Subject: Robotic lawn mower for our garden range

Hello,

We are a garden tool brand and have our products made under contract. We need a robotic lawn mower for family gardens. It works inside a buried boundary wire, mulches the clippings and charges itself. We plan 15,000 a year at a factory cost of about €450 each, tools apart.

It should cut at least 250 mm wide. The owner sets the cut at the machine, from 25 mm or lower to 50 mm or higher, in steps of no more than 4 mm. Cutting power is 120 W on a 29 V system, with 1.5 hours of mowing on a charge. It should travel at 0.4 m/s or more and climb 20 degrees. Lawns have twigs and fallen fruit on them, and grass that has been left for a week.

It must fit our existing dock, whose roof leaves room for 850 mm length, 600 mm width and 300 mm height. The dock has a tongue 18.5 mm wide, with a live strip on each flank at 140 mm above the ground. It gives 33.6 V and 4.5 A.

One person carries the mower, so it may weigh 15 kg at most, and whatever they hold it by must take 130 N. It has to turn away when it bumps into something from any side. The blade must stand still within 2 seconds when the mower is lifted or someone presses stop. EN 50636-2-107 applies.

It stays outdoors from spring to autumn, in rain and sun, and must work out for itself when it is too wet to mow. Owners set the times on the machine, without a phone, and change the blade without tools. Our dealers do all other repairs with ordinary screwdrivers and keep the spare parts, so please keep the number of different parts low where you can.

Regards,
Product management, garden

# The design

**What the lawn and the dock ask for**

I design for 13 kg, which is 130 N.

- Climbing 20 degrees takes 130 × sin 20° = 44 N. Grass drag, assumed at 15% of the load on the ground, adds 130 × cos 20° × 0.15 = 18 N.
- A bump at 0.48 m/s, the speed that decision 1 gives, carries 1.5 J.
- Carrying puts 130 N on one grip, well behind the centre of the machine.
- The dock's roof sets the height, and rain sets what must be sealed.

**1. Two driven rear wheels and two casters**

Four wheels with steering would need a steering drive and linkage, which the cost aim doesn't allow. Two rear wheels steer by their difference in speed, and the casters follow.

The wheels are 240 mm across. A 280 mm wheel, with the same 25 mm of gap and hood above it, would stand 305 mm high and miss the dock's roof.

Each wheel needs 62 N × 0.12 m / 2 = 3.7 Nm on the slope. A 30 W brushless motor with a 68:1 planetary gearbox is rated at 4.5 Nm and peaks at 9 Nm. At 38 rpm it gives 0.48 m/s.

The wheel's middle lies 39 mm outside its bearing. Half the weight there gives 65 × 39 = 2,500 Nmm, or 15 MPa in the 12 mm shaft.

**2. One rigid blade that runs both ways**

A disc with small swinging knives draws less power, but thin knives chip on twigs and need frequent changes. I take one hardened steel blade, 276 mm long and 2.5 mm thick. It is ground on four edges, so the motor can change direction and share the wear.

At 3,150 rpm the tips run at 46 m/s. The motor's 0.36 Nm at that speed is 119 W. It drives the blade directly, so there is no belt to service.

Two pegs locate the blade. A hand nut with a steel lock nut inside clamps it against a steel hub, so the clamping force doesn't pass through plastic.

**3. Raise the mowing unit, not the mower**

A cam drum with three ramps lifts the motor and blade by 40 mm. The drum turns 105 degrees for 315 degrees of the knob. The ramps rise at 25 degrees on a radius of 47 mm. With friction of 0.2:

- The mowing unit, about 20 N, needs 20 × 0.047 × tan 36° / 3 = 0.23 Nm at the knob.
- Raising the whole chassis the same way would need 1.5 Nm, or nearly 40 N at the rim of a 78 mm knob.
- A motor for the height would add a drive, a driver stage and leads. The cost aim rules it out.

The ramps are too steep to hold by friction. The unit's weight turns the knob back with about 0.08 Nm, and a sprung ball under the pinion holds 0.26 Nm. Its notches give 15 levels, 2.9 mm apart.

The knob sits 206 mm behind the blade's axis, on the fixed deck, because a moving hood covers the blade. A pinion, an idler and the drum's teeth bridge that distance. The nylon idler has a profile shift of -0.6 mm, so it can swell without jamming.

**4. The whole hood is the bumper**

A bumper strip on a fixed shell feels only the side it covers, and lifting would need further sensors. Instead the hood floats on four sprung posts, 7 mm each way and 8 mm upward. The wheel arches leave 14 mm fore and aft of the tyres.

Two magnets in the hood work over Hall boards under the lid. The boards lie crosswise to each other, which tells a bump from a lift. The stop button and a lever under the handle use the same board, so four sensors are one spare part. Magnets act through the lid, so none of these four sensors needs a cable through it.

**5. One dry bay**

Tub and lid enclose the battery, the gear motors and every board but the console's. A silicone ring 3.8 mm high is squeezed to 3 mm, with all lid screws outside it.

- Caster sockets and hood posts stand on outriggers outside the wall.
- A rubber gaiter closes the gap to the moving motor cup.
- The cup is die-cast aluminium. At 80% efficiency the motor loses 30 W, which passes through the cup's floor to fins beneath it. The blade shield covers most of them, so the motor's temperature has to be tested.
- Charge, console and rain leads plug into sealed M8 sockets from outside.

**6. Battery in the nose**

Sixteen 18650 cells, eight in series and two in parallel, give 28.8 V × 4.5 Ah = 130 Wh. They stand 249 mm ahead of the axle, to keep weight on the casters when climbing. The board that senses the boundary wire lies ahead of them, low in the nose, so it meets the wire early.

**7. Finding the tongue**

A V in the contact carrier narrows from 54 to 20 mm and steers the tongue between two sprung bronze leaves. They touch it 141 mm above the ground. The 4.5 A is shared by two 4 A poles each way.

**8. Carrying**

The grip's load acts 55 mm behind the handle's front edge, and the four screws stand 14 mm behind that edge. Each screw takes 130 × 55 / 14 / 4 = 130 N. They run through the lid into the tub.

**How it is made at 15,000 a year**

- *Hood, deck, console, wheel discs:* injection-moulded ASA, for sun. The hood has a 3 mm wall with honeycomb ribs.
- *Tub, lid, handle, drive wheels, blade shield:* moulded PP-GF30, for stiffness at low cost. The TPE tyre is moulded onto its wheel.
- *Skirts:* moulded PP, which gives when kicked.
- *Drum and pinion:* moulded acetal. *Idler:* PA6.
- *Drive flanges:* die-cast, with the gearbox pilot, bearing seat and seal seat machined in one set-up so that they line up.
- *Blade:* blanked, cranked, hardened and ground. *Hub:* sintered stainless steel.
- *Caster pins:* cold headed. *Gaiter and bellows:* pressed EPDM.
- *Bought:* motors, gearboxes, cells, bearings, shaft seals, O-rings, connectors, display and screws.

**Leads**

Long leads clip into slotted ribs along the tub's walls, clear of the gears. The blade motor's lead has a loop for 40 mm of travel. No two jobs on the main board share a size of plug.

**Assembly**

1. Put the drum and mowing unit into the tub, then the wheel drives.
2. Add idler, detent, pinion with its shaft, battery and boards.
3. Lay the seal and close the lid with ten screws.
4. Turn the chassis over for gaiter and blade shield.
5. Fit contacts, grip lever, handle, posts, casters and wheels.
6. Fit the deck, the hood and then the rear skirt, which closes the hood under the handle.
7. Add knob, console and blade.

For service, four screws free the rear skirt and four more the hood. With the knob, console, deck, handle and contact carrier off as well, the lid lifts 150 mm on its leads to reach their plugs.

**Check against the brief**

| Target | Verdict |
|---|---|
| 850 × 600 × 300 mm | Met: 730 × 540 × 270 mm, and under 280 mm high with the hood lifted |
| 15 kg | Met as drawn: 13 kg. The missing wheel brakes and any larger battery must share the 2 kg left |
| 250 mm cut | Met: 280 mm across the blade's corners |
| 25 to 50 mm, steps up to 4 mm | Met: 20 to 60 mm, steps of 2.9 mm |
| 120 W, 29 V | Met by the motor's rating; its temperature to be tested |
| 0.4 m/s | Met: 0.48 m/s |
| 20 degrees | Torque met: 3.7 of 4.5 Nm. Grip on wet grass and rearing to be tested |
| 1.5 hours | Missed at full cutting power: the blade motor alone takes 150 W × 1.5 h = 225 Wh, and the battery allows 86 W on average. At lighter load to be tested. Question to the buyer before release: is that enough, or must the battery grow, with its bay, weight and cost? |
| Twigs, fruit, week-old grass, mulching | To be tested |
| Dock | Tongue width and contact height met; entry and contact heating to be tested. Voltage met: 8 × 4.2 V = 33.6 V. The cells' data sheet must allow 4.5 A / 2 = 2.25 A of charging each |
| 130 N carrying | Screw load worked out; handle to be tested |
| Boundary wire, bumps from any side | To be tested |
| Blade still in 2 s | To be tested; blade and rotor need about 0.0016 kg m² × 330 rad/s / 2 s = 0.26 Nm of mean braking torque |
| EN 50636-2-107, rain, sun | To be tested |
| Settings on the machine, rain sensing | Display, keys and two rain electrodes are in the model. The menu for the times and the threshold for "too wet" aren't yet; they have to be programmed and tried on wet lawns |
| Blade without tools | To be tested: the 72 mm hand nut has to turn an M8 lock nut against its nylon ring |
| Ordinary screwdrivers | Met for the screws: all have cross recesses, as hexagon sockets would need keys. Not shown for the casters, whose spindles and bearings are pressed in: how a dealer frees them has to be worked out. The lid's panel nuts would need a spanner, so the spare lid comes with its sockets and their leads fitted, which makes it dearer |
| Few different parts | Met where one part can do several jobs: one Hall board in four places, both wheel drives alike |
| €450 | Not costed: parts, moulding and assembly must be priced before release. Hand-set height, moulded gears and one Hall board for four jobs serve it |

**Trade-offs, the first still open**

- The hood's 7 mm is shorter than the stopping distance. Even braking with the mower's whole weight, 130 N, would take 12 mm. The posts' caps meet the rest of the knock. This stays open: the force on them and on whatever is hit has to be worked out and tested, and if it is too high, the hood needs more travel or the mower a lower speed.
- The blade guard hangs 3 mm below the cut, so at the lowest setting it clears the ground by 17 mm.
- Changing the battery means opening the sealed bay, which is dealer work.

**A stopped mower must not creep**

This need is missed: there is no mechanical brake, and shorted motors let the mower creep on a slope, where it can run into someone. Before release each wheel motor must get a brake that holds without power; its cost, current and room between the motors have to be worked out. The model still lacks these brakes.

design.py (build123d, millimetres) builds the pieces and their assembly, and ends with product, the parts list, where each made piece names the folder of its shop programs. Its other words: bodies: what moves as one, the first standing still; joins: how the copies of a body hold; joints: a tree, each at 0 in the pose drawn; holds_by: the pair that keeps a setting, or hand, or load; loose: taken away before the rest moves; stops: copies that meet at the end of a range; couples: gears, screws, belts and cables; followers: pushed along until they touch; rolls: how it runs on the floor; springs: their two ends; cables: drawn only; order: each copy with the way it comes from, and how far; show: about six seconds of the product at work; along: threaded on before the wire is fixed; slings: cloth or cord fast to two bodies; in_place: wound, tied or threaded where it sits; yearly: how many are made in a year; spec: the ratings, loads, sizes and flows of such a product; drives: what moves each axis; tools: tool points with their payload; unit: two parts of one bought reducer or screw. Part 1 of 4:

FILE: design.py
"""Boundary-wire robotic lawn mower. Nose toward -y, left side toward +x, origin on the ground under the drive axle."""
import math
from functools import cache

from build123d import *


DRAFT, CORE_DRAFT = 0.7, 0.55
WALL, THIN_WALL = 3.5, 3
PILOT, CLEAR = 3.2, 4.4  # for 3.9 thread-forming screws
SMALL_PILOT, SMALL_CLEAR = 2.4, 3.3  # for 2.9 thread-forming screws

# ---- Hood
# Styling lines of the left half, a row a station from nose to tail: rim (x, y), shoulder crease, valley,
# outer and inner edge of the top panel (x, y), crest and foot of the V rim. The tail wall cuts the last rows off.
HOOD_LINES = [
    ((0, -435), (0, -399, 178), (0, -387, 184), (0, -376), (0, -75), (0, -61, 263), (0, -34, 250)),
    ((77, -428), (71, -400, 173), (58, -386, 182), (50, -373), (10, -74), (8, -60, 263), (5, -33, 250)),
    ((150, -397), (140, -387, 159), (112, -368, 176), (90, -354), (19, -71), (15, -58, 263), (10, -31, 250)),
    ((207, -332), (200, -324, 158), (152, -312, 183), (122, -300), (28, -65), (22, -53, 262), (14, -28, 250)),
    ((244, -240), (236, -232, 166), (182, -236, 188), (153, -216), (36, -58), (29, -47, 262), (18, -24, 250)),
    ((264, -136), (254, -136, 174), (207, -158, 196), (181, -132), (45, -48), (37, -38, 261), (23, -18, 249)),
    ((264, -104), (253, -104, 219), (201, -112, 236), (185, -95), (58, -29), (49, -21, 259), (32, -5, 247)),
    ((263, -55), (251, -55, 252), (199, -56, 259), (186, -48), (76, -2), (66, 5, 256), (46, 18, 244)),
    ((261, 0), (249, 0, 262), (198, 0, 265), (186, 2), (97, 30), (85, 36, 251), (63, 46, 239)),
    ((258, 55), (247, 55, 251), (198, 54, 255), (185, 54), (118, 63), (103, 68, 245), (79, 76, 234)),
    ((255, 100), (246, 100, 222), (204, 102, 228), (178, 86), (134, 92), (117, 96, 239), (93, 102, 228)),
    ((253, 128), (245, 124, 196), (213, 136, 204), (176, 112), (143, 116), (127, 122, 233), (103, 127, 222)),
    ((268, 174), (258, 174, 184), (226, 180, 192), (194, 168), (160, 168), (141, 168, 221), (117, 170, 211)),
    ((290, 230), (278, 230, 168), (243, 232, 178), (212, 230), (178, 230), (157, 230, 206), (135, 230, 196)),
    ((315, 300), (303, 300, 149), (266, 300, 160), (234, 300), (200, 300), (176, 300, 188), (154, 300, 178))]
HOOD_KINKS = (5, 11)  # stations where the wheel arch leaves and meets the shoulder
HOOD_BASE_Z = 92
RIM_Z, RIM_RISE = 117, 0.03  # the hood's lower edge, over the axle
TAIL_STEP, TAIL_RIM_Z = (225, 237), 104
TAIL_RIM = [(0, 286), (68, 279), (131, 259), (170, 229), (203, 194)]
TAIL_CREASE = [(0, 240), (68, 233), (131, 214), (168, 199), (200, 180)]
TAIL_CREASE_Z = 200
TAIL_FLANK = ((285, 60), (276, 60))  # where the rear corner points to, at rim and crease
ARCH_R, ARCH_Z = 134, 113
V_OPENING = [(0, -62, 26), (79, 62, 200), (118, 156, 150), (137, 215, 60), (137, 340, 20)]
WINDOW_Z, WINDOW_R = 121, 12
NOSE, NOSE_LEAN = (0, -412, 152), 24
NOSE_RING, NOSE_HOLE = (111, 29), (98, 22)
FUNNEL_Y, FUNNEL_HOLE = -390, (55, 15)
BEZEL_SCREW = (80, -377, 153)
PANEL_RISE, PANEL_WALL, PANEL_GAP, PANEL_BEVEL = 6, 2.5, 1.2, 12
PANEL_TIP = [((166, 77), (128, 78)), ((148, 96), (136, 92))]
PANEL_SCREWS = [(55, -345), (135, -175), (150, 20)]
PANEL_CUP = 7
HONEYCOMB_PITCH, HONEYCOMB_RIB, HONEYCOMB_DEPTH = 46, 1.7, 8
HOOD_SPRUE, HOOD_SPRUE_HOLE = (0, -88, 259), 10  # drilled out
HOOD_MAGNET = (100, -100, 223)
MAGNET, MAGNET_FLOOR, MAGNET_DRAIN = (10, 4), 1.5, 3
SKIRT_Z, SKIRT_TAIL_Z, SKIRT_PROUD, SKIRT_LEDGE = 60, 80, 2.5, 35
SKIRT_NOTCHES = [(75, -430), (142, -401), (226, -296)]
FRONT_SKIRT_SCREWS, FRONT_SKIRT_BOSS_Z = [(131, -382), (186, -318), (221, -234), (239, -160)], 146
REAR_SKIRT_SCREWS, REAR_SKIRT_BOSS_Z = [(209, 150), (177, 187)], 176

# ---- Hood posts
POSTS = [(133, -307, 117), (160, 116, 147)]  # each stands on the floor of a cup
POST_H, POST_CUP_H, POST_GUIDE_L = 61, 47, 14
POST_STEM, POST_NECK, POST_FLANGE, POST_STEP, POST_SPIGOT = 9.8, 15, 22, 2, 12.09
HOOD_LIFT, HOOD_FLOAT = 8, 7
POST_HEAD_D, POST_HEAD_T, POST_SHANK = 27, 3, 10
POST_AF, POST_SOCKET_L = 8, 7  # flats on stem and shank take the screws' torque; the hood's sockets take a bump
POST_HEAD_H = POST_H - POST_CUP_H + HOOD_LIFT + 0.5 + POST_HEAD_T  # the head's flange meets the cap just after the slider has stopped
POST_CUP, CAP_T, CAP_SCREW_Y = POST_HEAD_D + 2 * HOOD_FLOAT + 1.2, 3, 26.8

# ---- Chassis
TUB = [(66, -340, 20), (130, -200, 60), (130, 40, 60), (100, 188, 20)]  # inside, at the rim
FLOOR_Z, TUB_RIM_Z, OUTRIGGER_Z = 87.5, 156, 149.5
SEAL_GROOVE, SEAL_W, SEAL_H, SEAL_TAPER, RIM_W = 5.4, 4.6, 3.8, 18, 11.5
LID_SCREWS = [(119, -264), (146, -170), (146, -70), (143, 62), (118, 174)]
CARRIER_SCREW = (40, -357)
HANDLE_SCREWS = [(45, 204), (88, 204)]
LID_FLANGE_Z = TUB_RIM_Z + WALL
LID_NOSE_Z, LID_TOP_Z, LID_TAIL_Z = 172, 216, 180
LID_PROFILE = [(-350, LID_NOSE_Z), (-312, LID_NOSE_Z), (-228, LID_TOP_Z), (75, LID_TOP_Z), (102, LID_TAIL_Z), (160, LID_TAIL_Z), (200, 172)]
LID_SOCKETS = {"charge": (0, -325, LID_NOSE_Z, -90), "console": (70, 132, LID_TAIL_Z, 180), "rain": (-55, 114, LID_TAIL_Z, 0)}  # and the way that each plug faces
SOCKET_D, SOCKET_H, SOCKET_FOOT, LEAD_PLUG_L, LEAD_PLUG_Z = 10, 8, 9, 18, 14.5  # M8 connectors, IEC 61076-2-104
BREATHER, LID_PORT, LEAD_D, GROMMET_BORE = (-60, -50, LID_TOP_Z), 10, 4.3, 3.6
CABLE_RIB_X, CABLE_RIB_YS, CABLE_RIB_Z = 121, (-175, -125), 150
CARRIER_Z, CARRIER_SLOT = (134, 174), 20
CARRIER_PLAN = [(CARRIER_SLOT / 2, -371, 0), (27, -382, 3), (58, -382, 4), (58, -349, 3)]  # its V steers the dock's tongue, 18.5 wide, into the slot
CONTACT_SCREW, CONTACT_T, CONTACT_W, CONTACT_BEND_R = (26, -360, 163), 0.5, 9, 1.5
CONTACT_HEEL, CONTACT_TAB, CONTACT_BEND, CONTACT_LEG = 5, 9, 70, 21  # the tongue lifts each leaf by 1.4, with 6 N
CONTACT_REST, CONTACT_FREE = 4, 3  # so far down its leg a leaf rests on a rib, outside the tongue's way, and is bent so many degrees less
CONTACT_WING, CONTACT_WING_L, CONTACT_FLARE = 3, 8, 50  # two wings and a toe flare away from the tongue, and lead it in and out

# ---- Drive
WHEEL_R, LUG_H, LUGS, TYRE_T = 120, 6, 22, 5
WHEEL_IN, WHEEL_OUT, DISC_R = -23, 22, 88  # from the shaft's end
DISC_TURN, HOOK_X, HOOK_W = 15, 87.2, 12  # four hooks hold the disc
PAD_X, SHAFT_END, SHAFT_HEX = 143, 82, 10
FLANGE_PLATE, FLANGE_SCREWS = (82, 56, 12), [(34, 16), (-34, 16), (-34, -16), (34, -16)]
FLANGE_T, FLANGE_NOSE, BEARING_SEAT, SEAT_D, SEAT_LEAD = 4, 52, 39.5, 23.99, 0.5  # seat 24 M7
BEARING_SHOULDER, SEAT_RELIEF, SHAFT_SEAL = BEARING_SEAT + 6, 24.5, (22, 12, 5)
GEARBOX_D, GEARBOX_L, WHEEL_MOTOR_L, GEARBOX_PCD, WHEEL_RATIO = 42, 50, 55, 37, 68
GEARBOX_PILOT, FLANGE_SEAL, FLANGE_GROOVE = (25, 2.5), (45, 3), (53.3, 45.5, 2.3)  # bore 25 H7; the groove's inner wall stretches the O-ring
CASTER, CASTER_TRAIL, CASTER_R = (108, -332), 26, 38
CASTER_SOCKET_Z, FORK_TOP, FORK_IN, FORK_OUT = 92, 84, 15.5, 19
SPINDLE_D, SPINDLE_L, SPINDLE_HEAD, SPINDLE_GROOVE = 8.005, 76, (13, 2.5), (7, 72.6, 0.95)  # 8 k5
AXLE_D, AXLE_L, AXLE_HEAD, AXLE_GROOVE = 6, 42, (10, 2), (5, 38.3, 0.75)

# ---- Mowing unit and cutting height
BLADE_Y, CUT_Z, CUT_TRAVEL = -144, 40, 40
BLADE_L, BLADE_W, BLADE_T, BLADE_CRANK, BLADE_BEND, BLADE_BEND_R = 276, 46, 2.5, 12, 30, 6
BLADE_FLAT, BLADE_EDGE_FROM, BLADE_BEVEL, BLADE_BORE, PEG_X, PEG_HOLE = 45, 74, 25, 8.4, 30, 8.2
BLADE_Z = CUT_Z + BLADE_CRANK
SHIELD_Z, SHIELD_RIM_Z, SHIELD_R, SHIELD_OPENING = 63, 48, 148, 40
GUARD_R, GUARD_Z, GUARD_OPEN, GUARD_SLOTS, GUARD_SLOT_W = 153, CUT_Z - 3, 42, (47, 53, 59, 65, 71), 8  # degrees from the nose; there is room for a blade of 300
CUP_Z, CUP_TOP, CUP_R, CUP_WALL, CUP_FLOOR_Z, CUP_SKIRT_R = 66, 180, 38, 2.5, 76, 33.8
SHIELD_PCD, SHIELD_THREAD, SHIELD_TAP_DRILL = 53, (4, 8.2), (3.3, 9.4)
HUB_AF, HUB_FLANGE, SHAFT_FLATS = 18, (26, 2), (10, 8)
BLADE_MOTOR_D, BLADE_MOTOR_L, BLADE_MOTOR_PCD, MOTOR_PILOT, MOTOR_PEG = 63, 70, 46, 25, (18, 0)
LUG_ANGLES, LUG_R, LUG_Z = (30, 150, 270), 2.2, 173.2
WELL_R, WELL_Z, GUIDE_D, GUIDE_Z, GUIDE_LEAD = 58, 123, 82, (107, 200), 3
GAITER_COLLAR, GAITER_WALL, GAITER_RING_H, GAITER_LIP = 2.5, 1, 8, (34.2, 1.2)
GAITER_L, GAITER_RING_BORE = WELL_Z - WALL - GAITER_COLLAR - CUP_Z, GUIDE_D + 2.5 * GAITER_WALL
MOTOR_SEAL, MOTOR_GROOVE = (54, 2), (58.6, 53.4, 1.55)
MODULE, GEAR_Z, GEAR_W, BACKLASH = 2, 145, 8, 0.3
DRUM_TEETH, IDLER_TEETH, PINION_TEETH = 78, 51, 26
IDLER_SHIFT = -0.6  # profile shift: room in both meshes for the nylon to swell, warm and damp
IDLER_Y = BLADE_Y + MODULE * (DRUM_TEETH + IDLER_TEETH) / 2
KNOB_Y = IDLER_Y + MODULE * (IDLER_TEETH + PINION_TEETH) / 2
LEVELS, LEVEL_ANGLE = 15, 22.5
KNOB_TURN = (LEVELS - 1) * LEVEL_ANGLE
RAMP_R, RAMP_RISE = 47, CUT_TRAVEL / (KNOB_TURN * PINION_TEETH / DRUM_TEETH)  # mm a degree of the drum
KNOB_SHAFT_Z, KNOB_SHAFT_L, KNOB_SHAFT_D, KNOB_SHAFT_AF = 133, 123, 10, 8  # bright bar, h9
JOURNAL_D, JOURNAL_L, PINION_FLAT, KNOB_FLAT = 7.9, 12, 14, 21
KNOB_CAP, KNOB_BARB, KNOB_FINGER = (21.6, 1), 0.45, (4.4, 16)  # two fingers hold the knob with 30 N: it pulls off, and can't carry the mower
FLATS = [(JOURNAL_L, JOURNAL_L + PINION_FLAT + 0.3), (KNOB_SHAFT_L - KNOB_FLAT, KNOB_SHAFT_L)]
FLAT_SIDES = [(1, -1), (1,)]  # the knob has one flat, so its ticks and stop go back on one way only
CLIP_GROOVE, RING_GROOVE, KNOB_GROOVE = (8, 72.7, 1.05), (7.8, 80, 2), (9, FLATS[1][0] + 0.3, 2.2)  # diameter, from the shaft's foot, width
LID_TOWER_Z = (207, 222)
DETENT_R, DETENT_BALL, DETENT_BORE_Z, DETENT_RING = 21.5, 6, (123, 141), (2.6, 3)  # the ball works under the pinion, so the height stays set with the knob off
DETENT_AT, DETENT_FLOOR = (0, KNOB_Y + DETENT_R), DETENT_BORE_Z[0]

# ---- Deck, controls, handle
DECK_END = 188
DECK = [(0, -68, 22), (104, 40, 40), (130, 160, 40), (130, DECK_END, 4)]
DECK_LINE = [(-70, 234.5), (-6, 234.5), (58, 233), (122, 222.5), (186, 205.5), (250, 187)]
DECK_WALL, DECK_LIP = 2.5, 6.5
LABEL_RECESS, LABEL_DEPTH = [(44, 85, 3), (73, 85, 4), (86, 110, 3), (41, 110, 3)], 0.4
POINTER = [(-49, 0, 0), (-56, 3.5, 0), (-56, 1.2, 0), (-70, 1.2, 0), (-70, -1.2, 0), (-56, -1.2, 0), (-56, -3.5, 0)]  # the arrow that the knob's ticks are read by, from its axis
POCKET_BLEND = 7
DECK_SCREWS = [(78, 42, 220), (88, 150, 187.5)]
KNOB_R, KNOB_Z, KNOB_TOP, KNOB_SEAT_Z, KNOB_LOBES = 38, 242, 260, 240, 12
KNOB_STOP_R, KNOB_STOP_ANGLE = (28.4, 31.4), 26
BUTTON_Y, BUTTON_Z, BUTTON_TOP, BUTTON_TRAVEL = -6, 239.5, 261, 4
BUTTON_WALL, BUTTON_STEM, BUTTON_SEAT_Z, BUTTON_PIN_Y, DECK_FOOT_X = 2.2, 7.6, 235, -33, 17
BUTTON_GUIDE_Z = (228, BUTTON_TOP - BUTTON_WALL - BUTTON_TRAVEL)  # its top is the button's stop
BUTTON_MAGNET = (0, -19.5, 223)
RAIN_PINS, RAIN_PIN_Z, RAIN_PIN_L = [(-62, 90), (-70, 90)], 211.5, 16
CONSOLE_AT, CONSOLE_TILT, CONSOLE_T, CONSOLE_SPLIT, CONSOLE_WALL = (0, 175, 211.5), 16, 22, 8, 2.2
CONSOLE = [(117, 29, 16), (62, 51, 150), (0, 57, 200), (-62, 51, 150), (-117, 29, 16), (-84, -63, 26), (-42, -73, 26), (-14, -51, 24), (95, -49, 14)]
FASCIA = [(103, 22, 4), (58, 40, 120), (0, 47, 160), (-64, 40, 4), (-57, -3, 6), (-30, -16, 10), (-28, -43, 4), (64, -43, 4), (76, -14, 5), (92, -12, 4)]
FASCIA_FIELDS = [[(68, -2, 3), (89, -2, 3), (95, 20, 3), (68, 21, 3)], [(-54, -3, 4), (-39, -9, 4), (-27, -17, 1), (-27, 23, 3), (-59, 23, 3)],
                 [(-53, 27, 2), (62, 27, 2), (62, 33, 2), (4, 40, 200), (-53, 35, 2)]]
FASCIA_T, FIELD_DEPTH, FASCIA_BEAD, DISPLAY_AT, DISPLAY, WINDOW_LAP = 1.5, 0.4, (2, 0.6), (20, -4), (78, 51), 3
PAD_AT, PAD_D, KEYS, KEY_W = (-57, -36), 44, [(82, -31), (81, 9), (-43, 4)], 16
PAD_SWITCHES = [(12, 0), (0, 12), (-12, 0), (0, -12)]
CONSOLE_SCREWS = [(62, 31), (-78, 18), (-86, -12), (-22, -37), (52, -38), (88, -11)]
CONSOLE_BOARD_Z, CONSOLE_BOARD_INSET, KEY_WEB, KEY_SQUEEZE = -10, 5, 0.8, 0.8  # the board carries every key's skirt all round
PIP_Z = -3.9  # 1.1 over the switches, and 0.3 or more once the skirts are squeezed
CONSOLE_GAP, CONSOLE_MAGNET = 0.8, (50, 0)
COIL_AT, COIL_R, COIL_TURNS, COIL_SLOT = (-6, 141, 188.7), 6.3, 10, (98, 26, 5, (31, 138))  # the console's lead and its plug lie in a slot under it
HANDLE = [(128, DECK_END + 2, 12), (123, 238, 32), (0, 264, 420)]
GRIP = [(74, 222, 9), (82, 254, 9), (0, 270, 330)]
DRAIN_AT, DRAIN_D = (12, 226), 6  # rain leaves the console's recess at its lowest edge
# The fingers lift a lever under the handle before they lift the mower; its magnet then dips toward a Hall board
LEVER_AXIS, LEVER_SWING, LEVER_W, LEVER_T, TRUNNION_D, TRUNNION_L = (0, 192, 171), 7, 56, 3, 5, 5.5
LEVER_WEB_Y, LEVER_MAGNET, LEVER_SPRING_AT = 204.5, (0, 158, 171), (0, 243, 154.5)
LEVER_PLATE = [(LEVER_W / 2, LEVER_WEB_Y, 0), (LEVER_W / 2, 214, 3), (112, 214, 4), (112, 234, 12), (81, 247, 0), (78, 254, 6), (0, 269, 330)]
LID_CHANNEL = (72, 147, 168)  # the lever's way through the lid: width, front, floor

# ---- Battery and boards
CELL_D, CELL_L, CELL_PITCH, CELL_GROUPS = 18.4, 65, 19.8, 8
PACK_Y, CELL_Z, PACK_LUG, HOLDER_H, LUG_OUT = -249, 95, (89, 10), 8, 4
PACK_PEG = 3.6  # loose in the holder's lugs: the two mouldings shrink differently
STRIP_T, STRIP_W, STRIP_R, BRIDGE_L, TAB_L = 0.2, 30, 2, 31, 12
PCB_T = 1.6
MAIN_BOARD, MAIN_BOARD_AT, MAIN_SCREWS = (200, 104), (0, -6, 166), [(75, 44), (-75, 44), (-75, -44), (75, -44)]
# No two jobs on the main board share a size of plug: (length, width, height with its socket), and the places on the main board
PLUGS = {"Battery plug": (18.8, 14, 22), "Charge plug": (7.9, 8.5, 16.5), "Wheel plug": (15.7, 7.4, 17.6), "Blade plug": (22.2, 9.6, 20),
         **{name: (2.5 * poles + 2.4, 5.8, 9.8) for name, poles in (("Rain plug", 2), ("Console plug", 4), ("Hall plug", 4), ("Sensor plug", 5), ("Lid plug", 16))}}
MAIN_PLUGS = {"battery": ("Battery plug", 45, 43), "charge": ("Charge plug", -50, 45), "left": ("Wheel plug", 88, 20), "right": ("Wheel plug", -88, 20), "blade": ("Blade plug", 50, -43),
              "console": ("Console plug", 14, 46), "rain": ("Rain plug", -14, 46), "lid": ("Lid plug", -42, -46), "wire": ("Sensor plug", 4, -46)}
HEAVY_PINS = {"battery": (1.8, [*((5.7 * k, y) for k in (-1, 0, 1) for y in (2.85, -2.85)), (8.2, -5.6)]), "charge": (1.7, [(1.98, 0), (-1.98, 0)])}  # the sockets' holes: Mega-Fit, VH
SENSOR_BOARD, SENSOR_BOARD_AT, SENSOR_SCREWS, SENSOR_PLUG = (124, 34), (0, -308, 100), [(26, 10), (-26, 10)], (0, 12)
HALL_BOARD, HALL_SCREWS, HALL_PLUG = (36, 26), [(13, 0), (-13, 0)], (0, -8)
HALL_GAP = 18.6  # from a magnet at rest to its board's underside
# place and turn; the hood's two boards lie crosswise to each other, which tells a bump from any side from a lift
HALL_PLACES = [(*BUTTON_MAGNET[:2], BUTTON_MAGNET[2] - HALL_GAP, 0), *((x, HOOD_MAGNET[1], HOOD_MAGNET[2] - HALL_GAP, math.copysign(45, x)) for x in (HOOD_MAGNET[0], -HOOD_MAGNET[0])),
               (*LEVER_MAGNET[:2], LEVER_MAGNET[2] + BUTTON_TRAVEL - HALL_GAP, 0)]
BATTERY_BOARD, BATTERY_LEAD, LEAD_PADS, WIRE_HOLE = (190, 40), (45, -19), [(38, -15), (52, -15)], 2.15


# ======== Features that mouldings share
def left_right(points):
    """Each place and its mirror image."""
    return [(side * p[0], *p[1:]) for p in points for side in (1, -1)]


def symmetric(half):
    """The corners of a whole outline, anticlockwise, from those of its left half."""
    return [*half, *((-p[0], *p[1:]) for p in reversed(half) if p[0])]


def polar(r, angle):
    return r * math.cos(math.radians(angle)), r * math.sin(math.radians(angle))


def slope(angle):
    return math.tan(math.radians(angle))


def outline(corners, grow=0.0, z=0.0):
    """A closed wire round corners (x, y, radius), anticlockwise, grown outward."""
    points, turns = [Vector(c[0], c[1], z) for c in corners], []
    for k, p in enumerate(points):
        u, v = (p - points[k - 1]).normalized(), (points[(k + 1) % len(points)] - p).normalized()
        half, way = math.acos(min(u.dot(v), 1)) / 2, math.copysign(1, u.cross(v).Z)
        out = Vector(u.Y + v.Y, -u.X - v.X).normalized()
        p += out * grow / math.cos(half)
        r = max(corners[k][2] + way * grow, 0.3) if corners[k][2] else 0
        turns.append((p - u * r * math.tan(half), p - out * way * r * (1 / math.cos(half) - 1), p + v * r * math.tan(half)))
    edges = []
    for k, turn in enumerate(turns):
        if corners[k][2]:
            edges.append(Edge.make_three_point_arc(*turn))
        edges.append(Edge.make_line(turn[2], turns[(k + 1) % len(turns)][0]))
    return Wire(edges)


def oblong(length, width, r=0.0, at=(0, 0)):
    return [(at[0] + a * length / 2, at[1] + b * width / 2, r) for a, b in ((1, -1), (1, 1), (-1, 1), (-1, -1))]


def strap(a, b, width, r=0.0):
    """The corners of a bar from a to b."""
    side = Vector(b[1] - a[1], a[0] - b[0]).normalized() * width / 2
    return [(p[0] + s * side.X, p[1] + s * side.Y, r) for p, s in ((a, 1), (b, 1), (b, -1), (a, -1))]


def slab(corners, z0, z1, grow=0.0, draft=DRAFT, edge=0.0):
    """An outline at z0, drawn to z1 and narrowing by the draft; edge rounds its far end."""
    solid = Solid.make_loft([outline(corners, grow, z0), outline(corners, grow - abs(z1 - z0) * slope(draft), z1)], ruled=True)
    return solid.fillet(edge, solid.edges().group_by(Axis.Z)[-1 if z1 > z0 else 0]) if edge else solid


def peg(at, d, z0, z1, draft=DRAFT):
    """A round boss or core pin, d across at z0 and narrowing toward z1; a negative draft widens it."""
    base, length = Plane((at[0], at[1], z0), z_dir=(0, 0, z1 - z0)), abs(z1 - z0)
    return Solid.make_cone(d / 2, d / 2 - length * slope(draft), length, base) if draft else Solid.make_cylinder(d / 2, length, base)


def hole(at, d, z0, z1):
    return peg(at, d, z0, z1, 0)


def bore(at, d, z0, z1):
    """A cored hole, d across at its mouth z0."""
    return peg(at, d, z0, z1, CORE_DRAFT)


def across(profile, reach=400):
    """A side profile (y, z), drawn through the whole width."""
    return Solid.extrude(Face(Wire.make_polygon([(-reach, y, z) for y, z in profile])), (2 * reach, 0, 0))


def turned(profile):
    """A half section (r, z), revolved about z."""
    return Solid.revolve(Face(Wire.make_polygon([(r, 0, z) for r, z in profile])), 360, Axis.Z)


def ring(outer, inner, z0, z1):
    return turned([(inner / 2, z0), (outer / 2, z0), (outer / 2, z1), (inner / 2, z1)])


def cut(*solids):
    add(list(solids), mode=Mode.SUBTRACT)


def sector(radii, angle, width):
    """The corners of a short wall round the origin."""
    return [(*polar(r, angle + side * width / 2), 0) for r, side in zip((*radii, *radii[::-1]), (-1, -1, 1, 1))]


def gear(teeth, shift=0.0):
    """A spur gear's face with involute flanks and a tooth on +x."""
    pitch = MODULE * teeth / 2
    base, root, tip = pitch * math.cos(math.radians(20)), pitch + shift - 1.25 * MODULE, pitch + shift + MODULE

    def flank(r):
        pressure = math.acos(min(base / r, 1))
        return math.degrees((math.pi * MODULE - BACKLASH + 4 * shift * slope(20)) / (4 * pitch) + slope(20) - math.radians(20) - math.tan(pressure) + pressure)

    edges = []
    for k in range(teeth):
        at = 360 * k / teeth
        up, down = ([polar(r, at + side * flank(r)) for r in (root, pitch, tip)] for side in (-1, 1))
        edges += [Edge.make_three_point_arc(*up), Edge.make_line(up[2], down[2]), Edge.make_three_point_arc(*down[::-1]),
                  Edge.make_line(down[0], polar(root, at + 360 / teeth - flank(root)))]
    return Face(Wire(edges))


def flatted(d, af, z0, z1, draft=0.0, at=(0, 0)):
    """A shaft's end with two flats, or the hole for it."""
    return peg(at, d, z0, z1, draft) & slab(oblong(2 * d, af, 0, at), z0, z1, draft=draft)


# ======== The styled skin
def rim_height(y):
    return RIM_Z + RIM_RISE * y if y < TAIL_STEP[1] else TAIL_RIM_Z


def under_rim(drop=0.0):
    """All that lies under the joint between hood and skirts."""
    line = [(-520, rim_height(-520)), *((y - drop * 0.6, rim_height(y)) for y in TAIL_STEP), (380, TAIL_RIM_Z)]
    return across([(-520, 0), *((y, z - drop) for y, z in line), (380, 0)])


def crown(x, y):
    """Height of the top panel: a dome that sweeps up onto the wheel arches."""
    dome = 266 - x * x / 1000 - (y + 60) ** 2 / (1400 if y < -60 else 5000)
    arch = 269 - (y + 5) ** 2 / 380 - 0.4 * (186 - abs(x))
    return max(dome, arch) + max(12 - abs(dome - arch), 0) ** 2 / 48


def rear_shoulder(x, y):
    return 223 - 0.3 * (x - 160) - 0.17 * (y - 116)


def styling_line(points, kinks):
    """A spline from the middle plane through the points; kinks: {station: whether it breaks there}."""
    stops, edges = [0, *kinks, len(points) - 1], []
    for a, b in zip(stops, stops[1:]):
        run = points[a:b + 1]
        first, last = ((q[1] - q[0]) * 2 - (q[2] - q[0]) * 0.5 if len(q) > 2 else q[1] - q[0] for q in (run, run[::-1]))
        if a == 0 and run[1].X > 0:
            first = Vector(run[1].X, 0, 0)
        if a and not kinks[a]:
            first = (points[a + 1] - points[a - 1]) / 2
        if b in kinks and not kinks[b]:
            last = (points[b - 1] - points[b + 1]) / 2
        edges.append(Edge.make_spline(run, [first, -last], parameters=list(range(len(run))), scale=False))
    return Wire(edges)


def styled_faces(cage, blends, kinks):
    """Faces through a cage of sections. blends: how far each line is rounded (None: flowing); kinks: {station: the lines that break there}."""
    def line(points, j):
        return styling_line(points, {i: j in lines for i, lines in kinks.items()})

    def toward(j, k):
        return [s[j] + (s[k] - s[j]) * (0.5 if blends[j] is None else min(blends[j] / (s[k] - s[j]).length, 0.35)) for s in cage]

    faces, last = [], line([s[0] for s in cage], 0)
    for j in range(1, len(blends)):
        before, after = (toward(j, j - 1), toward(j, j + 1)) if blends[j] != 0 else ([s[j] for s in cage], None)
        if blends[j] is not None or blends[j - 1] is not None:
            faces += Shell.make_loft([last, last := line(before, j)], ruled=True).faces()
        if after:
            middle = [(a + b) / 4 + s[j] / 2 for a, b, s in zip(before, after, cage)]
            faces += Shell.make_loft([last, line(middle, j), last := line(after, j)]).faces()
    return faces


def lying_on(faces, plane):
    return [e for face in faces for e in face.edges() if all(abs(plane.to_local_coords(e @ t).Z) < 1e-4 for t in (0, 0.5, 1))]


def inset(cage, wall):
    """The cage moved inward by the wall, mitred at its creases."""
    out = []
    for i, section in enumerate(cage):
        out.append([])
        for j, p in enumerate(section):
            normals = [((cage[i + a][j] - p) * a).cross((section[j + b] - p) * b).normalized()
                       for a in (-1, 1) for b in (-1, 1) if 0 <= i + a < len(cage) and 0 <= j + b < len(section)]
            free, shift = (p.X > 0, i < len(cage) - 1 and j < len(section) - 1, j > 0), Vector()
            for _ in range(12):
                step = sum((n * (-wall - n.dot(shift)) for n in normals), Vector()) / len(normals)
                shift += Vector(*(s * f for s, f in zip(step, free)))
            out[-1].append(p + shift)
    return out


def tail_wall(wall):
    """The body that gives the hood its leaning tail and rear corners."""
    outlines = []
    for z in (HOOD_BASE_Z - 10, 280):
        half = []
        for a, b in zip([*TAIL_RIM, TAIL_FLANK[0]], [*TAIL_CREASE, TAIL_FLANK[1]]):
            t = (z - rim_height(a[1])) / (TAIL_CREASE_Z - rim_height(a[1]))
            half.append(Vector(a[0] + (b[0] - a[0]) * t, a[1] + (b[1] - a[1]) * t, z))
        *half, side = [p - Vector(p.X / 280, max(p.Y - 40, 0) / 215, 0) * wall for p in half]
        right = [Vector(-p.X, p.Y, z) for p in (*half, side)]
        flank = (side - half[-1]).normalized() * (half[-1] - half[-2]).length
        bow = Edge.make_spline(right[-2:0:-1] + half, [Vector(flank.X, -flank.Y), flank], parameters=list(range(9)), scale=False)
        outlines.append(Wire([bow, *Wire.make_polygon([half[-1], side, (side.X + 20, -500, z), (-side.X - 20, -500, z), right[-1], right[-2]], close=False).edges()]))
    return Solid.make_loft(outlines, ruled=True)


def nose_plane(depth=0.0):
    lean = math.radians(NOSE_LEAN)
    return Plane(NOSE, x_dir=(1, 0, 0), z_dir=(0, -math.cos(lean), math.sin(lean))).offset(-depth)


def oval(size, plane, grow=0.0, shift=(0, 0, 0)):
    return Wire([Edge.make_ellipse(size[0] + grow, size[1] + grow, plane)]).translate(shift)


def nose_boss(wall):
    """The raised oval round the charging opening."""
    foot = nose_plane(wall + 19)
    rings = [oval(NOSE_RING, nose_plane(wall), -wall * 0.5), oval((NOSE_RING[0] + 16, NOSE_RING[1] + 30), foot, -wall * 0.5, foot.y_dir * -22)]
    return Solid.make_loft(rings, ruled=True)


def nose_opening(grow=0.0):
    return Solid.make_loft([oval(NOSE_HOLE, nose_plane(), grow, (0, 9, 0)), oval(NOSE_HOLE, nose_plane(), grow + 1.5, (0, -110, 0))], ruled=True)


@cache
def hood_body(wall=0.0):
    """The hood as one solid; with a wall, the room inside it."""
    cage = []
    for i, (rim, shoulder, valley, outer, inner, crest, foot) in enumerate(HOOD_LINES):
        top = [(outer[0] + (inner[0] - outer[0]) * k / 5, outer[1] + (inner[1] - outer[1]) * k / 5) for k in range(6)]
        top = [Vector(*p, crown(*p) - PANEL_RISE - PANEL_GAP * 1.5 * (i == HOOD_KINKS[1] - 1) if i < HOOD_KINKS[1] else rear_shoulder(*p)) for p in top]
        spine = Vector(0, min(foot[1] + 20, HOOD_LINES[-1][0][1]), foot[2] - 4)
        cage.append([Vector(*rim, RIM_Z + RIM_RISE * rim[1]), Vector(shoulder), Vector(valley), *top, Vector(crest), Vector(foot), spine])
    base = HOOD_BASE_Z - wall
    cage = [[rim + (rim - shoulder) * (rim.Z - base) / (shoulder.Z - rim.Z), shoulder, *rest] for rim, shoulder, *rest in (inset(cage, wall) if wall else cage)]
    half = styled_faces(cage, [0, 7, 4, 3, None, None, None, None, 3, 4, 0, 0], {HOOD_KINKS[0]: (1, 2, 3), HOOD_KINKS[1]: range(1, 9)})
    faces, end = [*half, *(face.mirror(Plane.YZ) for face in half)], cage[-1][0]
    sill = Edge.make_line(end, (-end.X, end.Y, end.Z))
    caps = [Face(Wire([*lying_on(faces, plane), sill])) for plane in (Plane.XY.offset(base), Plane.XZ.offset(-end.Y))]
    return (Solid(Shell(faces + caps)).fix() & tail_wall(wall)) + nose_boss(wall)


def hood_height(at, wall=0.0):
    return max(p.Z for p, _ in hood_body(wall).find_intersection_points(Axis((at[0], at[1], 0), (0, 0, 1))))


def wheel_arches(grow=0.0):
    return [Solid.make_cylinder(ARCH_R + grow, 170, Plane((side * 228, 0, ARCH_Z), x_dir=(0, 0, -1), z_dir=(side, 0, 0))) for side in (1, -1)]


def v_opening():
    return slab(symmetric(V_OPENING), 340, WINDOW_Z, 1.7, DRAFT, WINDOW_R)


def hood_wells():
    """The cups sunk into the hood's top, as (x, y, diameter, floor, floor's thickness, hole)."""
    return [*((x, y, 14, seat + POST_H + THIN_WALL, THIN_WALL, CLEAR) for x, y, seat in left_right(POSTS)),
            *((*p, 10, crown(*p) - PANEL_RISE - PANEL_CUP, 2.5, SMALL_CLEAR) for p in left_right(PANEL_SCREWS)),
            *((*p[:2], 15, p[2] + MAGNET[1], MAGNET[1] + MAGNET_FLOOR, 0) for p in left_right([HOOD_MAGNET]))]


def honeycomb():
    """The stiffening ribs under the dome."""
    cells = [(HONEYCOMB_PITCH * (i + j % 2 / 2), -299 + HONEYCOMB_PITCH * math.sqrt(0.75) * j) for j in range(5) for i in range(-2, 3)]
    cells = [c for c in cells if abs(c[0]) < 60 + (c[1] + 299) * 0.3]
    r = HONEYCOMB_PITCH / math.sqrt(3)

    def hexagon(c):
        return [(c[0] + x, c[1] + y, 0) for x, y in (polar(r, 30 + 60 * k) for k in range(6))]

    sphere = 620
    top = crown(0, -75) - PANEL_RISE - THIN_WALL - HONEYCOMB_DEPTH
    with BuildPart() as ribs:
        add([slab(hexagon(c), 165, 280, -0.2, -CORE_DRAFT) for c in cells])
        cut(*(slab(hexagon(c), crown(*c) - 45, 290, -HONEYCOMB_RIB / 2 + 0.25, CORE_DRAFT) for c in cells))
        cut(Solid.make_sphere(sphere, Plane((0, -75, top - sphere), x_dir=(0, 0, -1), z_dir=(1, 0, 0))))
    return ribs.part


def make_hood(drilled=True):
    bosses = left_right([*((*p, FRONT_SKIRT_BOSS_Z) for p in FRONT_SKIRT_SCREWS), *((*p, REAR_SKIRT_BOSS_Z) for p in REAR_SKIRT_SCREWS), BEZEL_SCREW])
    sockets = [(x, y, seat + POST_H) for x, y, seat in left_right(POSTS)]
    with BuildPart() as room:
        add(hood_body(THIN_WALL))
        cut(honeycomb())
        cut(*(peg(p, 8, p[2], 290, -DRAFT) for p in bosses), *(peg(w, w[2] + 5, w[3] - w[4], 290, -DRAFT) for w in hood_wells()))
        cut(*(peg(p, 17, p[2] - POST_SOCKET_L, p[2] + 1, -DRAFT) for p in sockets))
    with BuildPart() as hood:
        add(hood_body())
        cut(room.part)
        cut(under_rim(), *wheel_arches(), v_opening(), nose_opening())
        cut(*(peg(w, w[2], w[3], 300, -DRAFT) for w in hood_wells()))
        cut(*(hole(w, w[5], w[3] - 4, w[3] + 1) for w in hood_wells() if w[5]), *(bore(p, PILOT, p[2] - 1, hood_height(p, THIN_WALL) - 1) for p in bosses))
        for x, y, z in left_right([HOOD_MAGNET]):  # the magnet's seat, and a drain beside it
            cut(hole((x, y), MAGNET[0] + 0.1, z, z + MAGNET[1]), slab(oblong(MAGNET_DRAIN, MAGNET_DRAIN, 0, (x, y + MAGNET[0] / 2 + 0.6)), z + MAGNET[1], z - MAGNET_FLOOR))
        cut(*(flatted(POST_SHANK + 0.1, POST_AF + 0.1, p[2], p[2] - POST_SOCKET_L, -CORE_DRAFT, p) + peg(p, POST_SHANK + 3, p[2] - POST_SOCKET_L, p[2] - POST_SOCKET_L + 2.6, 45) for p in sockets))
        if drilled:
            cut(hole(HOOD_SPRUE, HOOD_SPRUE_HOLE, 240, 270))
    return hood.part


def panel_body(lower, upper, grow=0.0):
    """The top panel between two levels measured from its face; lower None reaches down to a flat base."""
    rows = [(Vector(r[3]), Vector(r[4])) for r in HOOD_LINES[:10]] + [(Vector(a), Vector(b)) for a, b in PANEL_TIP]
    tops, bottoms = [], []
    for i, (a, b) in enumerate(rows):
        span = (b - a).length
        bevel = min(PANEL_BEVEL / span, 0.22)
        shares = [-grow / span, *(bevel + (1 - 2 * bevel) * k / 6 for k in range(7)), 1 + grow / span]
        plan = [a + (b - a) * t for t in shares]
        sunk = PANEL_RISE - PANEL_WALL - PANEL_GAP
        face = [Vector(p.X, p.Y, crown(p.X, p.Y) - sunk * (j in (0, 8) or i == len(rows) - 1)) for j, p in enumerate(plan)]
        tops.append([p + Vector(0, 0, upper) for p in face])
        bottoms.append([Vector(p.X, p.Y, 150 if lower is None else p.Z + lower) for p in face])
    blends, kinks = [0, 3, None, None, None, None, None, 3, 0], {HOOD_KINKS[0]: (0, 1), 9: range(4)}
    half = styled_faces(tops, blends, kinks) + styled_faces(bottoms, blends, kinks)
    for j in (0, 8):
        half += styled_faces([[t[j], b[j]] for t, b in zip(tops, bottoms)], [0, 0], {i: (0, 1) * (j == 0) for i in kinks})
    way = rows[-1][1] - rows[-1][0]
    half.append(Face(Wire(lying_on(half, Plane(rows[-1][0], z_dir=(way.Y, -way.X, 0))))))
    return Solid(Shell([*half, *(face.mirror(Plane.YZ) for face in half)])).fix()


def panel_bosses():
    """The screw bosses under the panel."""
    wells = [w for w in hood_wells() if w[5] == SMALL_CLEAR]
    return [peg(w, 6, w[3], w[3] + 20, -DRAFT) - bore(w, SMALL_PILOT, w[3], w[3] + 9.5) for w in wells]


def make_top_panel():
    under = panel_body(None, -PANEL_WALL / 2)
    with BuildPart() as panel:
        add(panel_body(-PANEL_WALL, 0))
        add([boss & under for boss in panel_bosses()])
    return panel.part


def skirt_outline(front, grow, z, past):
    """The hood's rim at the nose or the tail, grown outward and closed by a chord at the wheel arch."""
    rim = [Vector(*r[0]) for r in HOOD_LINES[:HOOD_KINKS[0] + 1]] if front else [Vector(*p) for p in (*TAIL_RIM, TAIL_FLANK[0])]
    way, points = 1 if front else -1, []
    for k, p in enumerate(rim):
        along = (rim[min(k + 1, len(rim) - 1)] - rim[k - 1]).normalized() if k else Vector(1, 0)
        points.append(p + Vector(along.Y, -along.X) * way * grow + Vector(0, 0, z))
    end = -way * (ARCH_R + 1 - past)
    points[-1] += (points[-1] - points[-2]) * (end - points[-1].Y) / (points[-1].Y - points[-2].Y)
    half = styling_line(points, {} if front else {len(rim) - 2: True}).edges()
    return [*half, *(e.mirror(Plane.YZ) for e in half), Edge.make_line(points[-1], (-points[-1].X, end, z))]


def skirt_body(front, wall=0.0, past=0.0):
    lean = (126 - SKIRT_Z) * slope(DRAFT)
    low, high = skirt_outline(front, SKIRT_PROUD - wall + lean, SKIRT_Z - wall, past + lean), skirt_outline(front, SKIRT_PROUD - wall, 126, past)
    return Solid(Shell([Face(Wire(low)), Face(Wire(high)), *(Face.make_surface_from_curves(a, b) for a, b in zip(low, high))])).fix()


def skirt_towers(front):
    return [(*p, FRONT_SKIRT_BOSS_Z if front else REAR_SKIRT_BOSS_Z) for p in left_right(FRONT_SKIRT_SCREWS if front else REAR_SKIRT_SCREWS)]


def skirt_notches():
    return [slab(strap((x * 0.95, y * 0.95 - 9), (x * 1.04, y * 1.04 + 7), 3), SKIRT_Z - 1, SKIRT_Z + 17, 0, 2.5) for x, y in left_right(SKIRT_NOTCHES)]


def tail_ramp():
    return across([(ARCH_R - 10, 0), (ARCH_R - 10, SKIRT_Z), (300, SKIRT_TAIL_Z), (300, 0)])


def skirt(front):
    with BuildPart() as band:
        add(skirt_body(front) & under_rim())
        add([peg(p, 14, p[2], rim_height(p[1]) - 2, -DRAFT) for p in skirt_towers(front)])
        cut(skirt_body(front, WALL, 4) & under_rim(WALL))
        cut(Solid.extrude(Face(Wire(skirt_outline(front, -SKIRT_LEDGE, 80, 6))), (0, 0, 55)))
        cut(*(peg(p, 9.4, p[2] - WALL, 90, -DRAFT) for p in skirt_towers(front)))
        cut(*(hole(p, CLEAR, p[2] - 4, p[2] + 1) for p in skirt_towers(front)), *(skirt_notches() if front else [tail_ramp()]))
    return band.part


def make_front_skirt():
    return skirt(True)


def make_rear_skirt():
    return skirt(False)


def funnel(grow=0.0, past=0.0):
    throat = Plane((0, FUNNEL_Y + past, NOSE[2]), x_dir=(1, 0, 0), z_dir=(0, -1, 0))
    return [oval(NOSE_HOLE, nose_plane(), grow - 1.5, (0, -past, 0)), oval(FUNNEL_HOLE, throat, grow)]


def make_nose_bezel():
    x, y, z = BEZEL_SCREW
    with BuildPart() as bezel:
        add(Solid.make_loft([oval(NOSE_HOLE, nose_plane(), -0.2), oval(NOSE_HOLE, nose_plane(), -0.3, (0, 3.5, 0)), funnel(2.6)[1]], ruled=True))
        for side in (1, -1):
            add(Plane.XZ.location * slab(oblong(14, 2.6, 0, (side * x, z - 1.1)), 28 - y, -6 - y, 0, CORE_DRAFT))
            cut(hole((side * x, y), CLEAR, z - 4, z + 1))
        cut(Solid.make_loft(funnel(past=0.1), ruled=True))
    return bezel.part


# ======== Chassis
WELL = (0, BLADE_Y)
FLOOR_TOP = FLOOR_Z + WALL
OUTRIGGER_TOP = OUTRIGGER_Z + WALL
DRIVES = [Plane((side * PAD_X, 0, WHEEL_R), x_dir=(0, side, 0), z_dir=(side, 0, 0)).location for side in (1, -1)]
RIM_BOSSES = left_right([*LID_SCREWS, CARRIER_SCREW, *HANDLE_SCREWS])
MAIN_POSTS = [(MAIN_BOARD_AT[0] + x, MAIN_BOARD_AT[1] + y, MAIN_BOARD_AT[2]) for x, y in MAIN_SCREWS]
SENSOR_POSTS = [(SENSOR_BOARD_AT[0] + x, SENSOR_BOARD_AT[1] + y, SENSOR_BOARD_AT[2]) for x, y in SENSOR_SCREWS]
PACK_POSTS = left_right([(PACK_LUG[0], PACK_Y - PACK_LUG[1], CELL_Z + CELL_L - 2)])
CAP_SCREWS = [(x, y + side * CAP_SCREW_Y, z + POST_CUP_H) for x, y, z in left_right(POSTS) for side in (1, -1)]
HALL_BOARDS = [Pos(*p[:3]) * Rot(0, 0, p[3]) for p in HALL_PLACES]
HALL_POSTS = [tuple((place * Pos(*p, PCB_T)).position) for place in HALL_BOARDS for p in HALL_SCREWS]


def toward_wall(p):
    """The point of the tub's wall that lies nearest to p."""
    return tuple(outline(symmetric(TUB), 1).closest_points((p[0], p[1], 0))[0])[:2]


def ear(p, width, z0, z1):
    """A tab from the tub's wall that ends in a half round about p."""
    root = toward_wall(p)
    way = (Vector(p[:2]) - Vector(root)).normalized()
    corners = strap(tuple(Vector(root) - way * 2), tuple(Vector(p[:2]) + way * width / 2), width)
    return slab([(x, y, (width / 2 - 0.3) * (k in (1, 2))) for k, (x, y, _) in enumerate(corners)], z0, z1)


def gusset(p, z):
    """A web under an outrigger, down to z."""
    root = Vector(toward_wall(p))
    return slab(strap(tuple(root + (root - Vector(p[:2])).normalized() * 1.5), p, 3.4), OUTRIGGER_Z, z)


def guide_radius(z):
    """The motor cup's outside, where it hangs lowest."""
    return CUP_R - (CUP_TOP - CUT_TRAVEL / 2 - z) * slope(DRAFT)


def drive_opening():
    return peg((0, 0), GEARBOX_D + 2, 0, -16)

def make_tub():
    shape = symmetric(TUB)
    pillars = [*((*p[:2], p[2] - 14) for p in MAIN_POSTS), *((*p[:2], p[2] - 15) for p in PACK_POSTS), (0, IDLER_Y, GEAR_Z - 0.2), (*DETENT_AT, DETENT_FLOOR)]
    with BuildPart() as tub:
        # wall, seal channel, screw bosses and outriggers
        add([slab(shape, TUB_RIM_Z, FLOOR_Z, WALL, 1, 5), slab(shape, OUTRIGGER_Z, TUB_RIM_Z, RIM_W)])
        add([ear(p, 11, OUTRIGGER_Z, TUB_RIM_Z - 3) for p in RIM_BOSSES])
        add([s for p in RIM_BOSSES for s in (peg(p, 9, OUTRIGGER_Z, TUB_RIM_Z), peg(p, 9, OUTRIGGER_Z, TUB_RIM_Z - 16))])
        add([slab(strap(toward_wall(p), p, 2.4), OUTRIGGER_Z, TUB_RIM_Z - 15) for p in RIM_BOSSES])
        for p in left_right(POSTS):
            add([ear(p, 40, OUTRIGGER_Z, OUTRIGGER_TOP), gusset(p, p[2] - 2), peg(p, 15, p[2], p[2] - POST_GUIDE_L)])
            add([peg(p, POST_CUP + 6, OUTRIGGER_Z, z) for z in (p[2] - WALL, p[2] + POST_CUP_H)])
        add([peg(p, 8.4, p[2], OUTRIGGER_Z, -DRAFT) for p in CAP_SCREWS])
        cut(*(bore(p, PILOT, p[2], p[2] - 12) for p in CAP_SCREWS), *(bore(p, 4.2, OUTRIGGER_Z, p[2] - 15) for p in CAP_SCREWS if p[2] > OUTRIGGER_Z + 20))
        for p in left_right([CASTER]):
            add([ear(p, 34, OUTRIGGER_Z, OUTRIGGER_TOP), gusset(p, CASTER_SOCKET_Z + 4), peg(p, 28, OUTRIGGER_Z, CASTER_SOCKET_Z)])
        for drive in DRIVES:  # pads for the drive flanges
            add([drive * s for s in (peg((0, 0), 54.5, 0, -12, -DRAFT), *(peg(p, 9, 0, -12, -DRAFT) for p in FLANGE_SCREWS))])
            add([drive * slab(strap((0, 0), p, 2.2), -2, -12, draft=-DRAFT) for p in FLANGE_SCREWS])
        cut(slab(shape, TUB_RIM_Z, FLOOR_TOP, 0, 1, 2), slab(shape, OUTRIGGER_TOP, TUB_RIM_Z + 1, WALL + SEAL_GROOVE, 0) - slab(shape, OUTRIGGER_Z, TUB_RIM_Z + 2, WALL, 0))
        # well and guide tube of the mowing unit
        add([peg(WELL, 2 * (WELL_R + WALL), WELL_Z, FLOOR_Z + 1, -1), peg(WELL, 103.4, WELL_Z, WELL_Z + 6)])
        cut(peg(WELL, 2 * WELL_R, WELL_Z - WALL, FLOOR_Z - 1, -1), peg(WELL, 98, WELL_Z, WELL_Z + 7, -DRAFT))
        add([peg(WELL, 84, WELL_Z, GUIDE_Z[1], CORE_DRAFT), peg(WELL, GUIDE_D, GUIDE_Z[0] + GUIDE_LEAD, WELL_Z - 1, -DRAFT), peg(WELL, GUIDE_D, GUIDE_Z[0] + GUIDE_LEAD, GUIDE_Z[0], 28),
             peg(WELL, GAITER_RING_BORE + 0.2, WELL_Z - WALL, WELL_Z - WALL - GAITER_COLLAR, CORE_DRAFT)])
        cut(peg(WELL, 2 * guide_radius(GUIDE_Z[0]) + 0.4, GUIDE_Z[0], GUIDE_Z[1] + 1, -DRAFT))
        cut(*(slab(strap(WELL, tuple(Vector(WELL) + polar(45, a)), 2 * LUG_R + 0.6), LUG_Z - LUG_R - CUT_TRAVEL / 2 - 2, GUIDE_Z[1] + 1, 0, -CORE_DRAFT) for a in LUG_ANGLES))
        add([slab(strap(*(tuple(Vector(WELL) + polar(r, a)) for r in (WELL_R + 2, 82 if 240 < a < 300 else 100)), 2.2), FLOOR_TOP - 1, FLOOR_TOP + 7) for a in range(15, 360, 30)])
        # slotted ribs hold the long leads to the walls, clear of the gears
        for x, y in left_right([(CABLE_RIB_X, y) for y in CABLE_RIB_YS]):
            add(slab(strap((x * 0.95, y), (x * 1.08, y), 3.2), FLOOR_TOP - 1, CABLE_RIB_Z, 0, CORE_DRAFT))
            cut(slab(oblong(LEAD_D - 0.2, 6, 0, (x, y)), CABLE_RIB_Z - 12, CABLE_RIB_Z + 1, 0, -1))
        # posts for boards, battery, gears and detent, cored from below
        add([peg(p, 13.5, p[2], FLOOR_Z + 1, -DRAFT) for p in (*pillars, (0, KNOB_Y, GEAR_Z - 0.2))])
        add([*(peg(p, 6.5, p[2], p[2] - 15, -DRAFT) for p in MAIN_POSTS), *(peg(p, 8.5, p[2], p[2] - 16, -DRAFT) for p in PACK_POSTS),
             *(peg(p, 6.5, p[2], FLOOR_Z + 1, -DRAFT) for p in SENSOR_POSTS), peg((0, IDLER_Y), 10.1, GEAR_Z - 1, GEAR_Z + 11.3, CORE_DRAFT), peg(DETENT_AT, 11.5, *DETENT_BORE_Z)])
        add([hole((x, PACK_Y + PACK_LUG[1]), PACK_PEG, FLOOR_Z + 1, FLOOR_TOP + 6) for x, _, _ in PACK_POSTS])
        add([slab(oblong(150, 2.2, 0, (0, PACK_Y + side * (CELL_PITCH - 1))), FLOOR_TOP - 1, CELL_Z - 1.5) for side in (1, -1)])
        cut(*(peg(p, 8.5, p[2] - WALL, FLOOR_Z - 1, -DRAFT) for p in (*pillars, (0, KNOB_Y, KNOB_SHAFT_Z - 1))))
        cut(*(bore(p, SMALL_PILOT, p[2], p[2] - 14) for p in MAIN_POSTS), *(bore(p, SMALL_PILOT, p[2], FLOOR_TOP - 0.5) for p in SENSOR_POSTS),
            *(bore(p, PILOT, p[2], p[2] - 15) for p in PACK_POSTS), bore((0, IDLER_Y), PILOT, GEAR_Z + 12, GEAR_Z - 1.2), hole((0, KNOB_Y), JOURNAL_D + 0.3, GEAR_Z, KNOB_SHAFT_Z - 1),
            *(bore(p, PILOT, TUB_RIM_Z, TUB_RIM_Z - 14) for p in RIM_BOSSES), bore(DETENT_AT, DETENT_BALL + 0.25, *DETENT_BORE_Z[::-1]))
        # guides, bearing seats (608) and drive openings
        for x, y, z in left_right(POSTS):
            cut(peg((x, y), POST_CUP, z + POST_CUP_H, z), flatted(POST_STEM + 0.25, POST_AF + 0.25, z, z - POST_GUIDE_L, -CORE_DRAFT, (x, y)), hole((x, y + 16), 4, z - WALL, z))
        for p in left_right([CASTER]):
            cut(peg(p, 20.4, OUTRIGGER_TOP, CASTER_SOCKET_Z), *(hole(p, 21.92, z, z + 7) for z in (CASTER_SOCKET_Z, OUTRIGGER_TOP - 7)))
        for drive in DRIVES:
            cut(*(drive * s for s in (drive_opening(), *(bore(p, PILOT, 0, -11) for p in FLANGE_SCREWS))))
    return tub.part


def make_main_seal():
    middle = WALL + SEAL_GROOVE / 2
    with BuildPart() as seal:
        add(slab(symmetric(TUB), OUTRIGGER_TOP, OUTRIGGER_TOP + SEAL_H, middle + SEAL_W / 2, SEAL_TAPER))
        cut(slab(symmetric(TUB), OUTRIGGER_TOP, OUTRIGGER_TOP + SEAL_H, middle - SEAL_W / 2, -SEAL_TAPER))
    return seal.part


def lid_body(wall):
    profile = [(y + wall * 0.4 * (1 if y < 0 else -1), z - wall) for y, z in LID_PROFILE]
    body = slab(symmetric(TUB), TUB_RIM_Z - wall, LID_TOP_Z + 5, -0.4 - wall + 0.035 * wall, 2) & across([(profile[0][0], 100), *profile, (profile[-1][0], 100)])
    width, front, floor = LID_CHANNEL
    return body - slab(oblong(width, 80, 3, (0, front + 40)), floor - wall, LID_TAIL_Z + 5, wall, -2)


CRADLE_X, CRADLE_TOP = (LEVER_W + TRUNNION_L) / 2 + 0.2, LEVER_AXIS[2] + TRUNNION_D / 2 + 0.2


def lever_pin(d, x0, x1):
    return Plane.YZ.location * hole(LEVER_AXIS[1:], d, x0, x1)


def make_lid():
    deck_bosses = left_right(DECK_SCREWS)
    with BuildPart() as lid:
        add([lid_body(0), slab(symmetric(TUB), TUB_RIM_Z, LID_FLANGE_Z, RIM_W), slab(symmetric(TUB), TUB_RIM_Z, TUB_RIM_Z - 3, -0.4, 8)])
        add([ear(p, 12, TUB_RIM_Z, LID_FLANGE_Z) for p in RIM_BOSSES])
        cut(lid_body(WALL))
        for p, face in zip(deck_bosses, (LID_TOP_Z, LID_TOP_Z, LID_TAIL_Z, LID_TAIL_Z)):
            add([peg(p, 8.5, p[2], face - 1, -DRAFT), peg(p, 8.6, face - 1, p[2] - 14)])
        add([peg(p, 6.5, p[2], p[2] + 9, -DRAFT) for p in HALL_POSTS] + [peg((0, KNOB_Y), 16, LID_TOP_Z - 1, z) for z in LID_TOWER_Z])
        # three fins keep the cam drum down, and their steps the mowing unit when the mower is turned over
        for radii, z in (((57, 70), GEAR_Z + 3.4), ((44, 60), CUP_TOP + CUT_TRAVEL / 2 + 0.4)):
            add([slab(strap(*(tuple(Vector(WELL) + polar(r, a)) for r in radii), 1.8), z, LID_TOP_Z - 1, 0, -CORE_DRAFT) for a in LUG_ANGLES])
        # cradles for the lever's trunnions, outside the seal
        for x in (CRADLE_X, -CRADLE_X):
            add(slab(oblong(TRUNNION_L - 0.4, 12.5, 0, (x, LEVER_AXIS[1] - 0.25)), TUB_RIM_Z + 1, CRADLE_TOP))
            cut(slab(oblong(TRUNNION_L + 1, TRUNNION_D + 0.3, 0, (x, LEVER_AXIS[1])), LEVER_AXIS[2], CRADLE_TOP, draft=0) + lever_pin(TRUNNION_D + 0.3, x - TRUNNION_L / 2 - 0.5, x + TRUNNION_L / 2 + 0.5))
        cut(*(hole(p, CLEAR, TUB_RIM_Z, LID_FLANGE_Z) for p in RIM_BOSSES), *(bore(p, PILOT, p[2], p[2] - 12) for p in deck_bosses),
            *(bore(p, SMALL_PILOT, p[2], p[2] + 8.6) for p in HALL_POSTS), hole(BREATHER, LID_PORT, LID_TOP_Z - WALL, LID_TOP_Z), *(hole(p, SOCKET_D + 0.2, p[2] - WALL, p[2]) for p in LID_SOCKETS.values()),
            hole((0, KNOB_Y), KNOB_SHAFT_D + 0.2, *LID_TOWER_Z), peg((0, KNOB_Y), KNOB_SHAFT_D + 1.4, LID_TOWER_Z[0], LID_TOWER_Z[0] + 2, 20))
    return lid.part


def make_contact_carrier():
    low, top = CARRIER_Z
    r, (run, fall) = CONTACT_BEND_R + CONTACT_T, polar(1, CONTACT_BEND)
    rest_x, rest_z = CONTACT_SCREW[0] - CONTACT_TAB - r * fall - CONTACT_REST * run, CONTACT_SCREW[2] - r * (1 - run) - CONTACT_REST * fall
    with BuildPart() as carrier:
        add(slab(symmetric(CARRIER_PLAN), low, top))
        cut(slab(symmetric(CARRIER_PLAN), low, top - 2.5, -2.5), slab(oblong(140, 30, 0, (0, -351)), low, top - 2.5), slab(oblong(CARRIER_SLOT, 14, 0, (0, -373)), low, top - 7))
        add([peg(p, 13.4, LID_FLANGE_Z, top - 1, -DRAFT) for p in left_right([CARRIER_SCREW])] + [peg(p, 6.5, p[2], top - 1, -DRAFT) for p in left_right([CONTACT_SCREW])])
        add([slab(oblong(3, 10, 0, (x + math.copysign(CONTACT_HEEL + 1.7, x), y)), z - 1.5, top - 1, 0, -DRAFT) for x, y, z in left_right([CONTACT_SCREW])])  # keep the contacts from turning
        add([slab(oblong(2, CONTACT_W, 0, p), rest_z, top - 1, 0, -DRAFT) for p in left_right([(rest_x - 1, CONTACT_SCREW[1])])])
        cut(*(peg(p, 9, LID_FLANGE_Z + 2.5, top + 1, -DRAFT) for p in left_right([CARRIER_SCREW])))
        cut(*(hole(p, CLEAR, LID_FLANGE_Z, top) for p in left_right([CARRIER_SCREW])), *(bore(p, SMALL_PILOT, p[2], top - 1.2) for p in left_right([CONTACT_SCREW])))
    return carrier.part
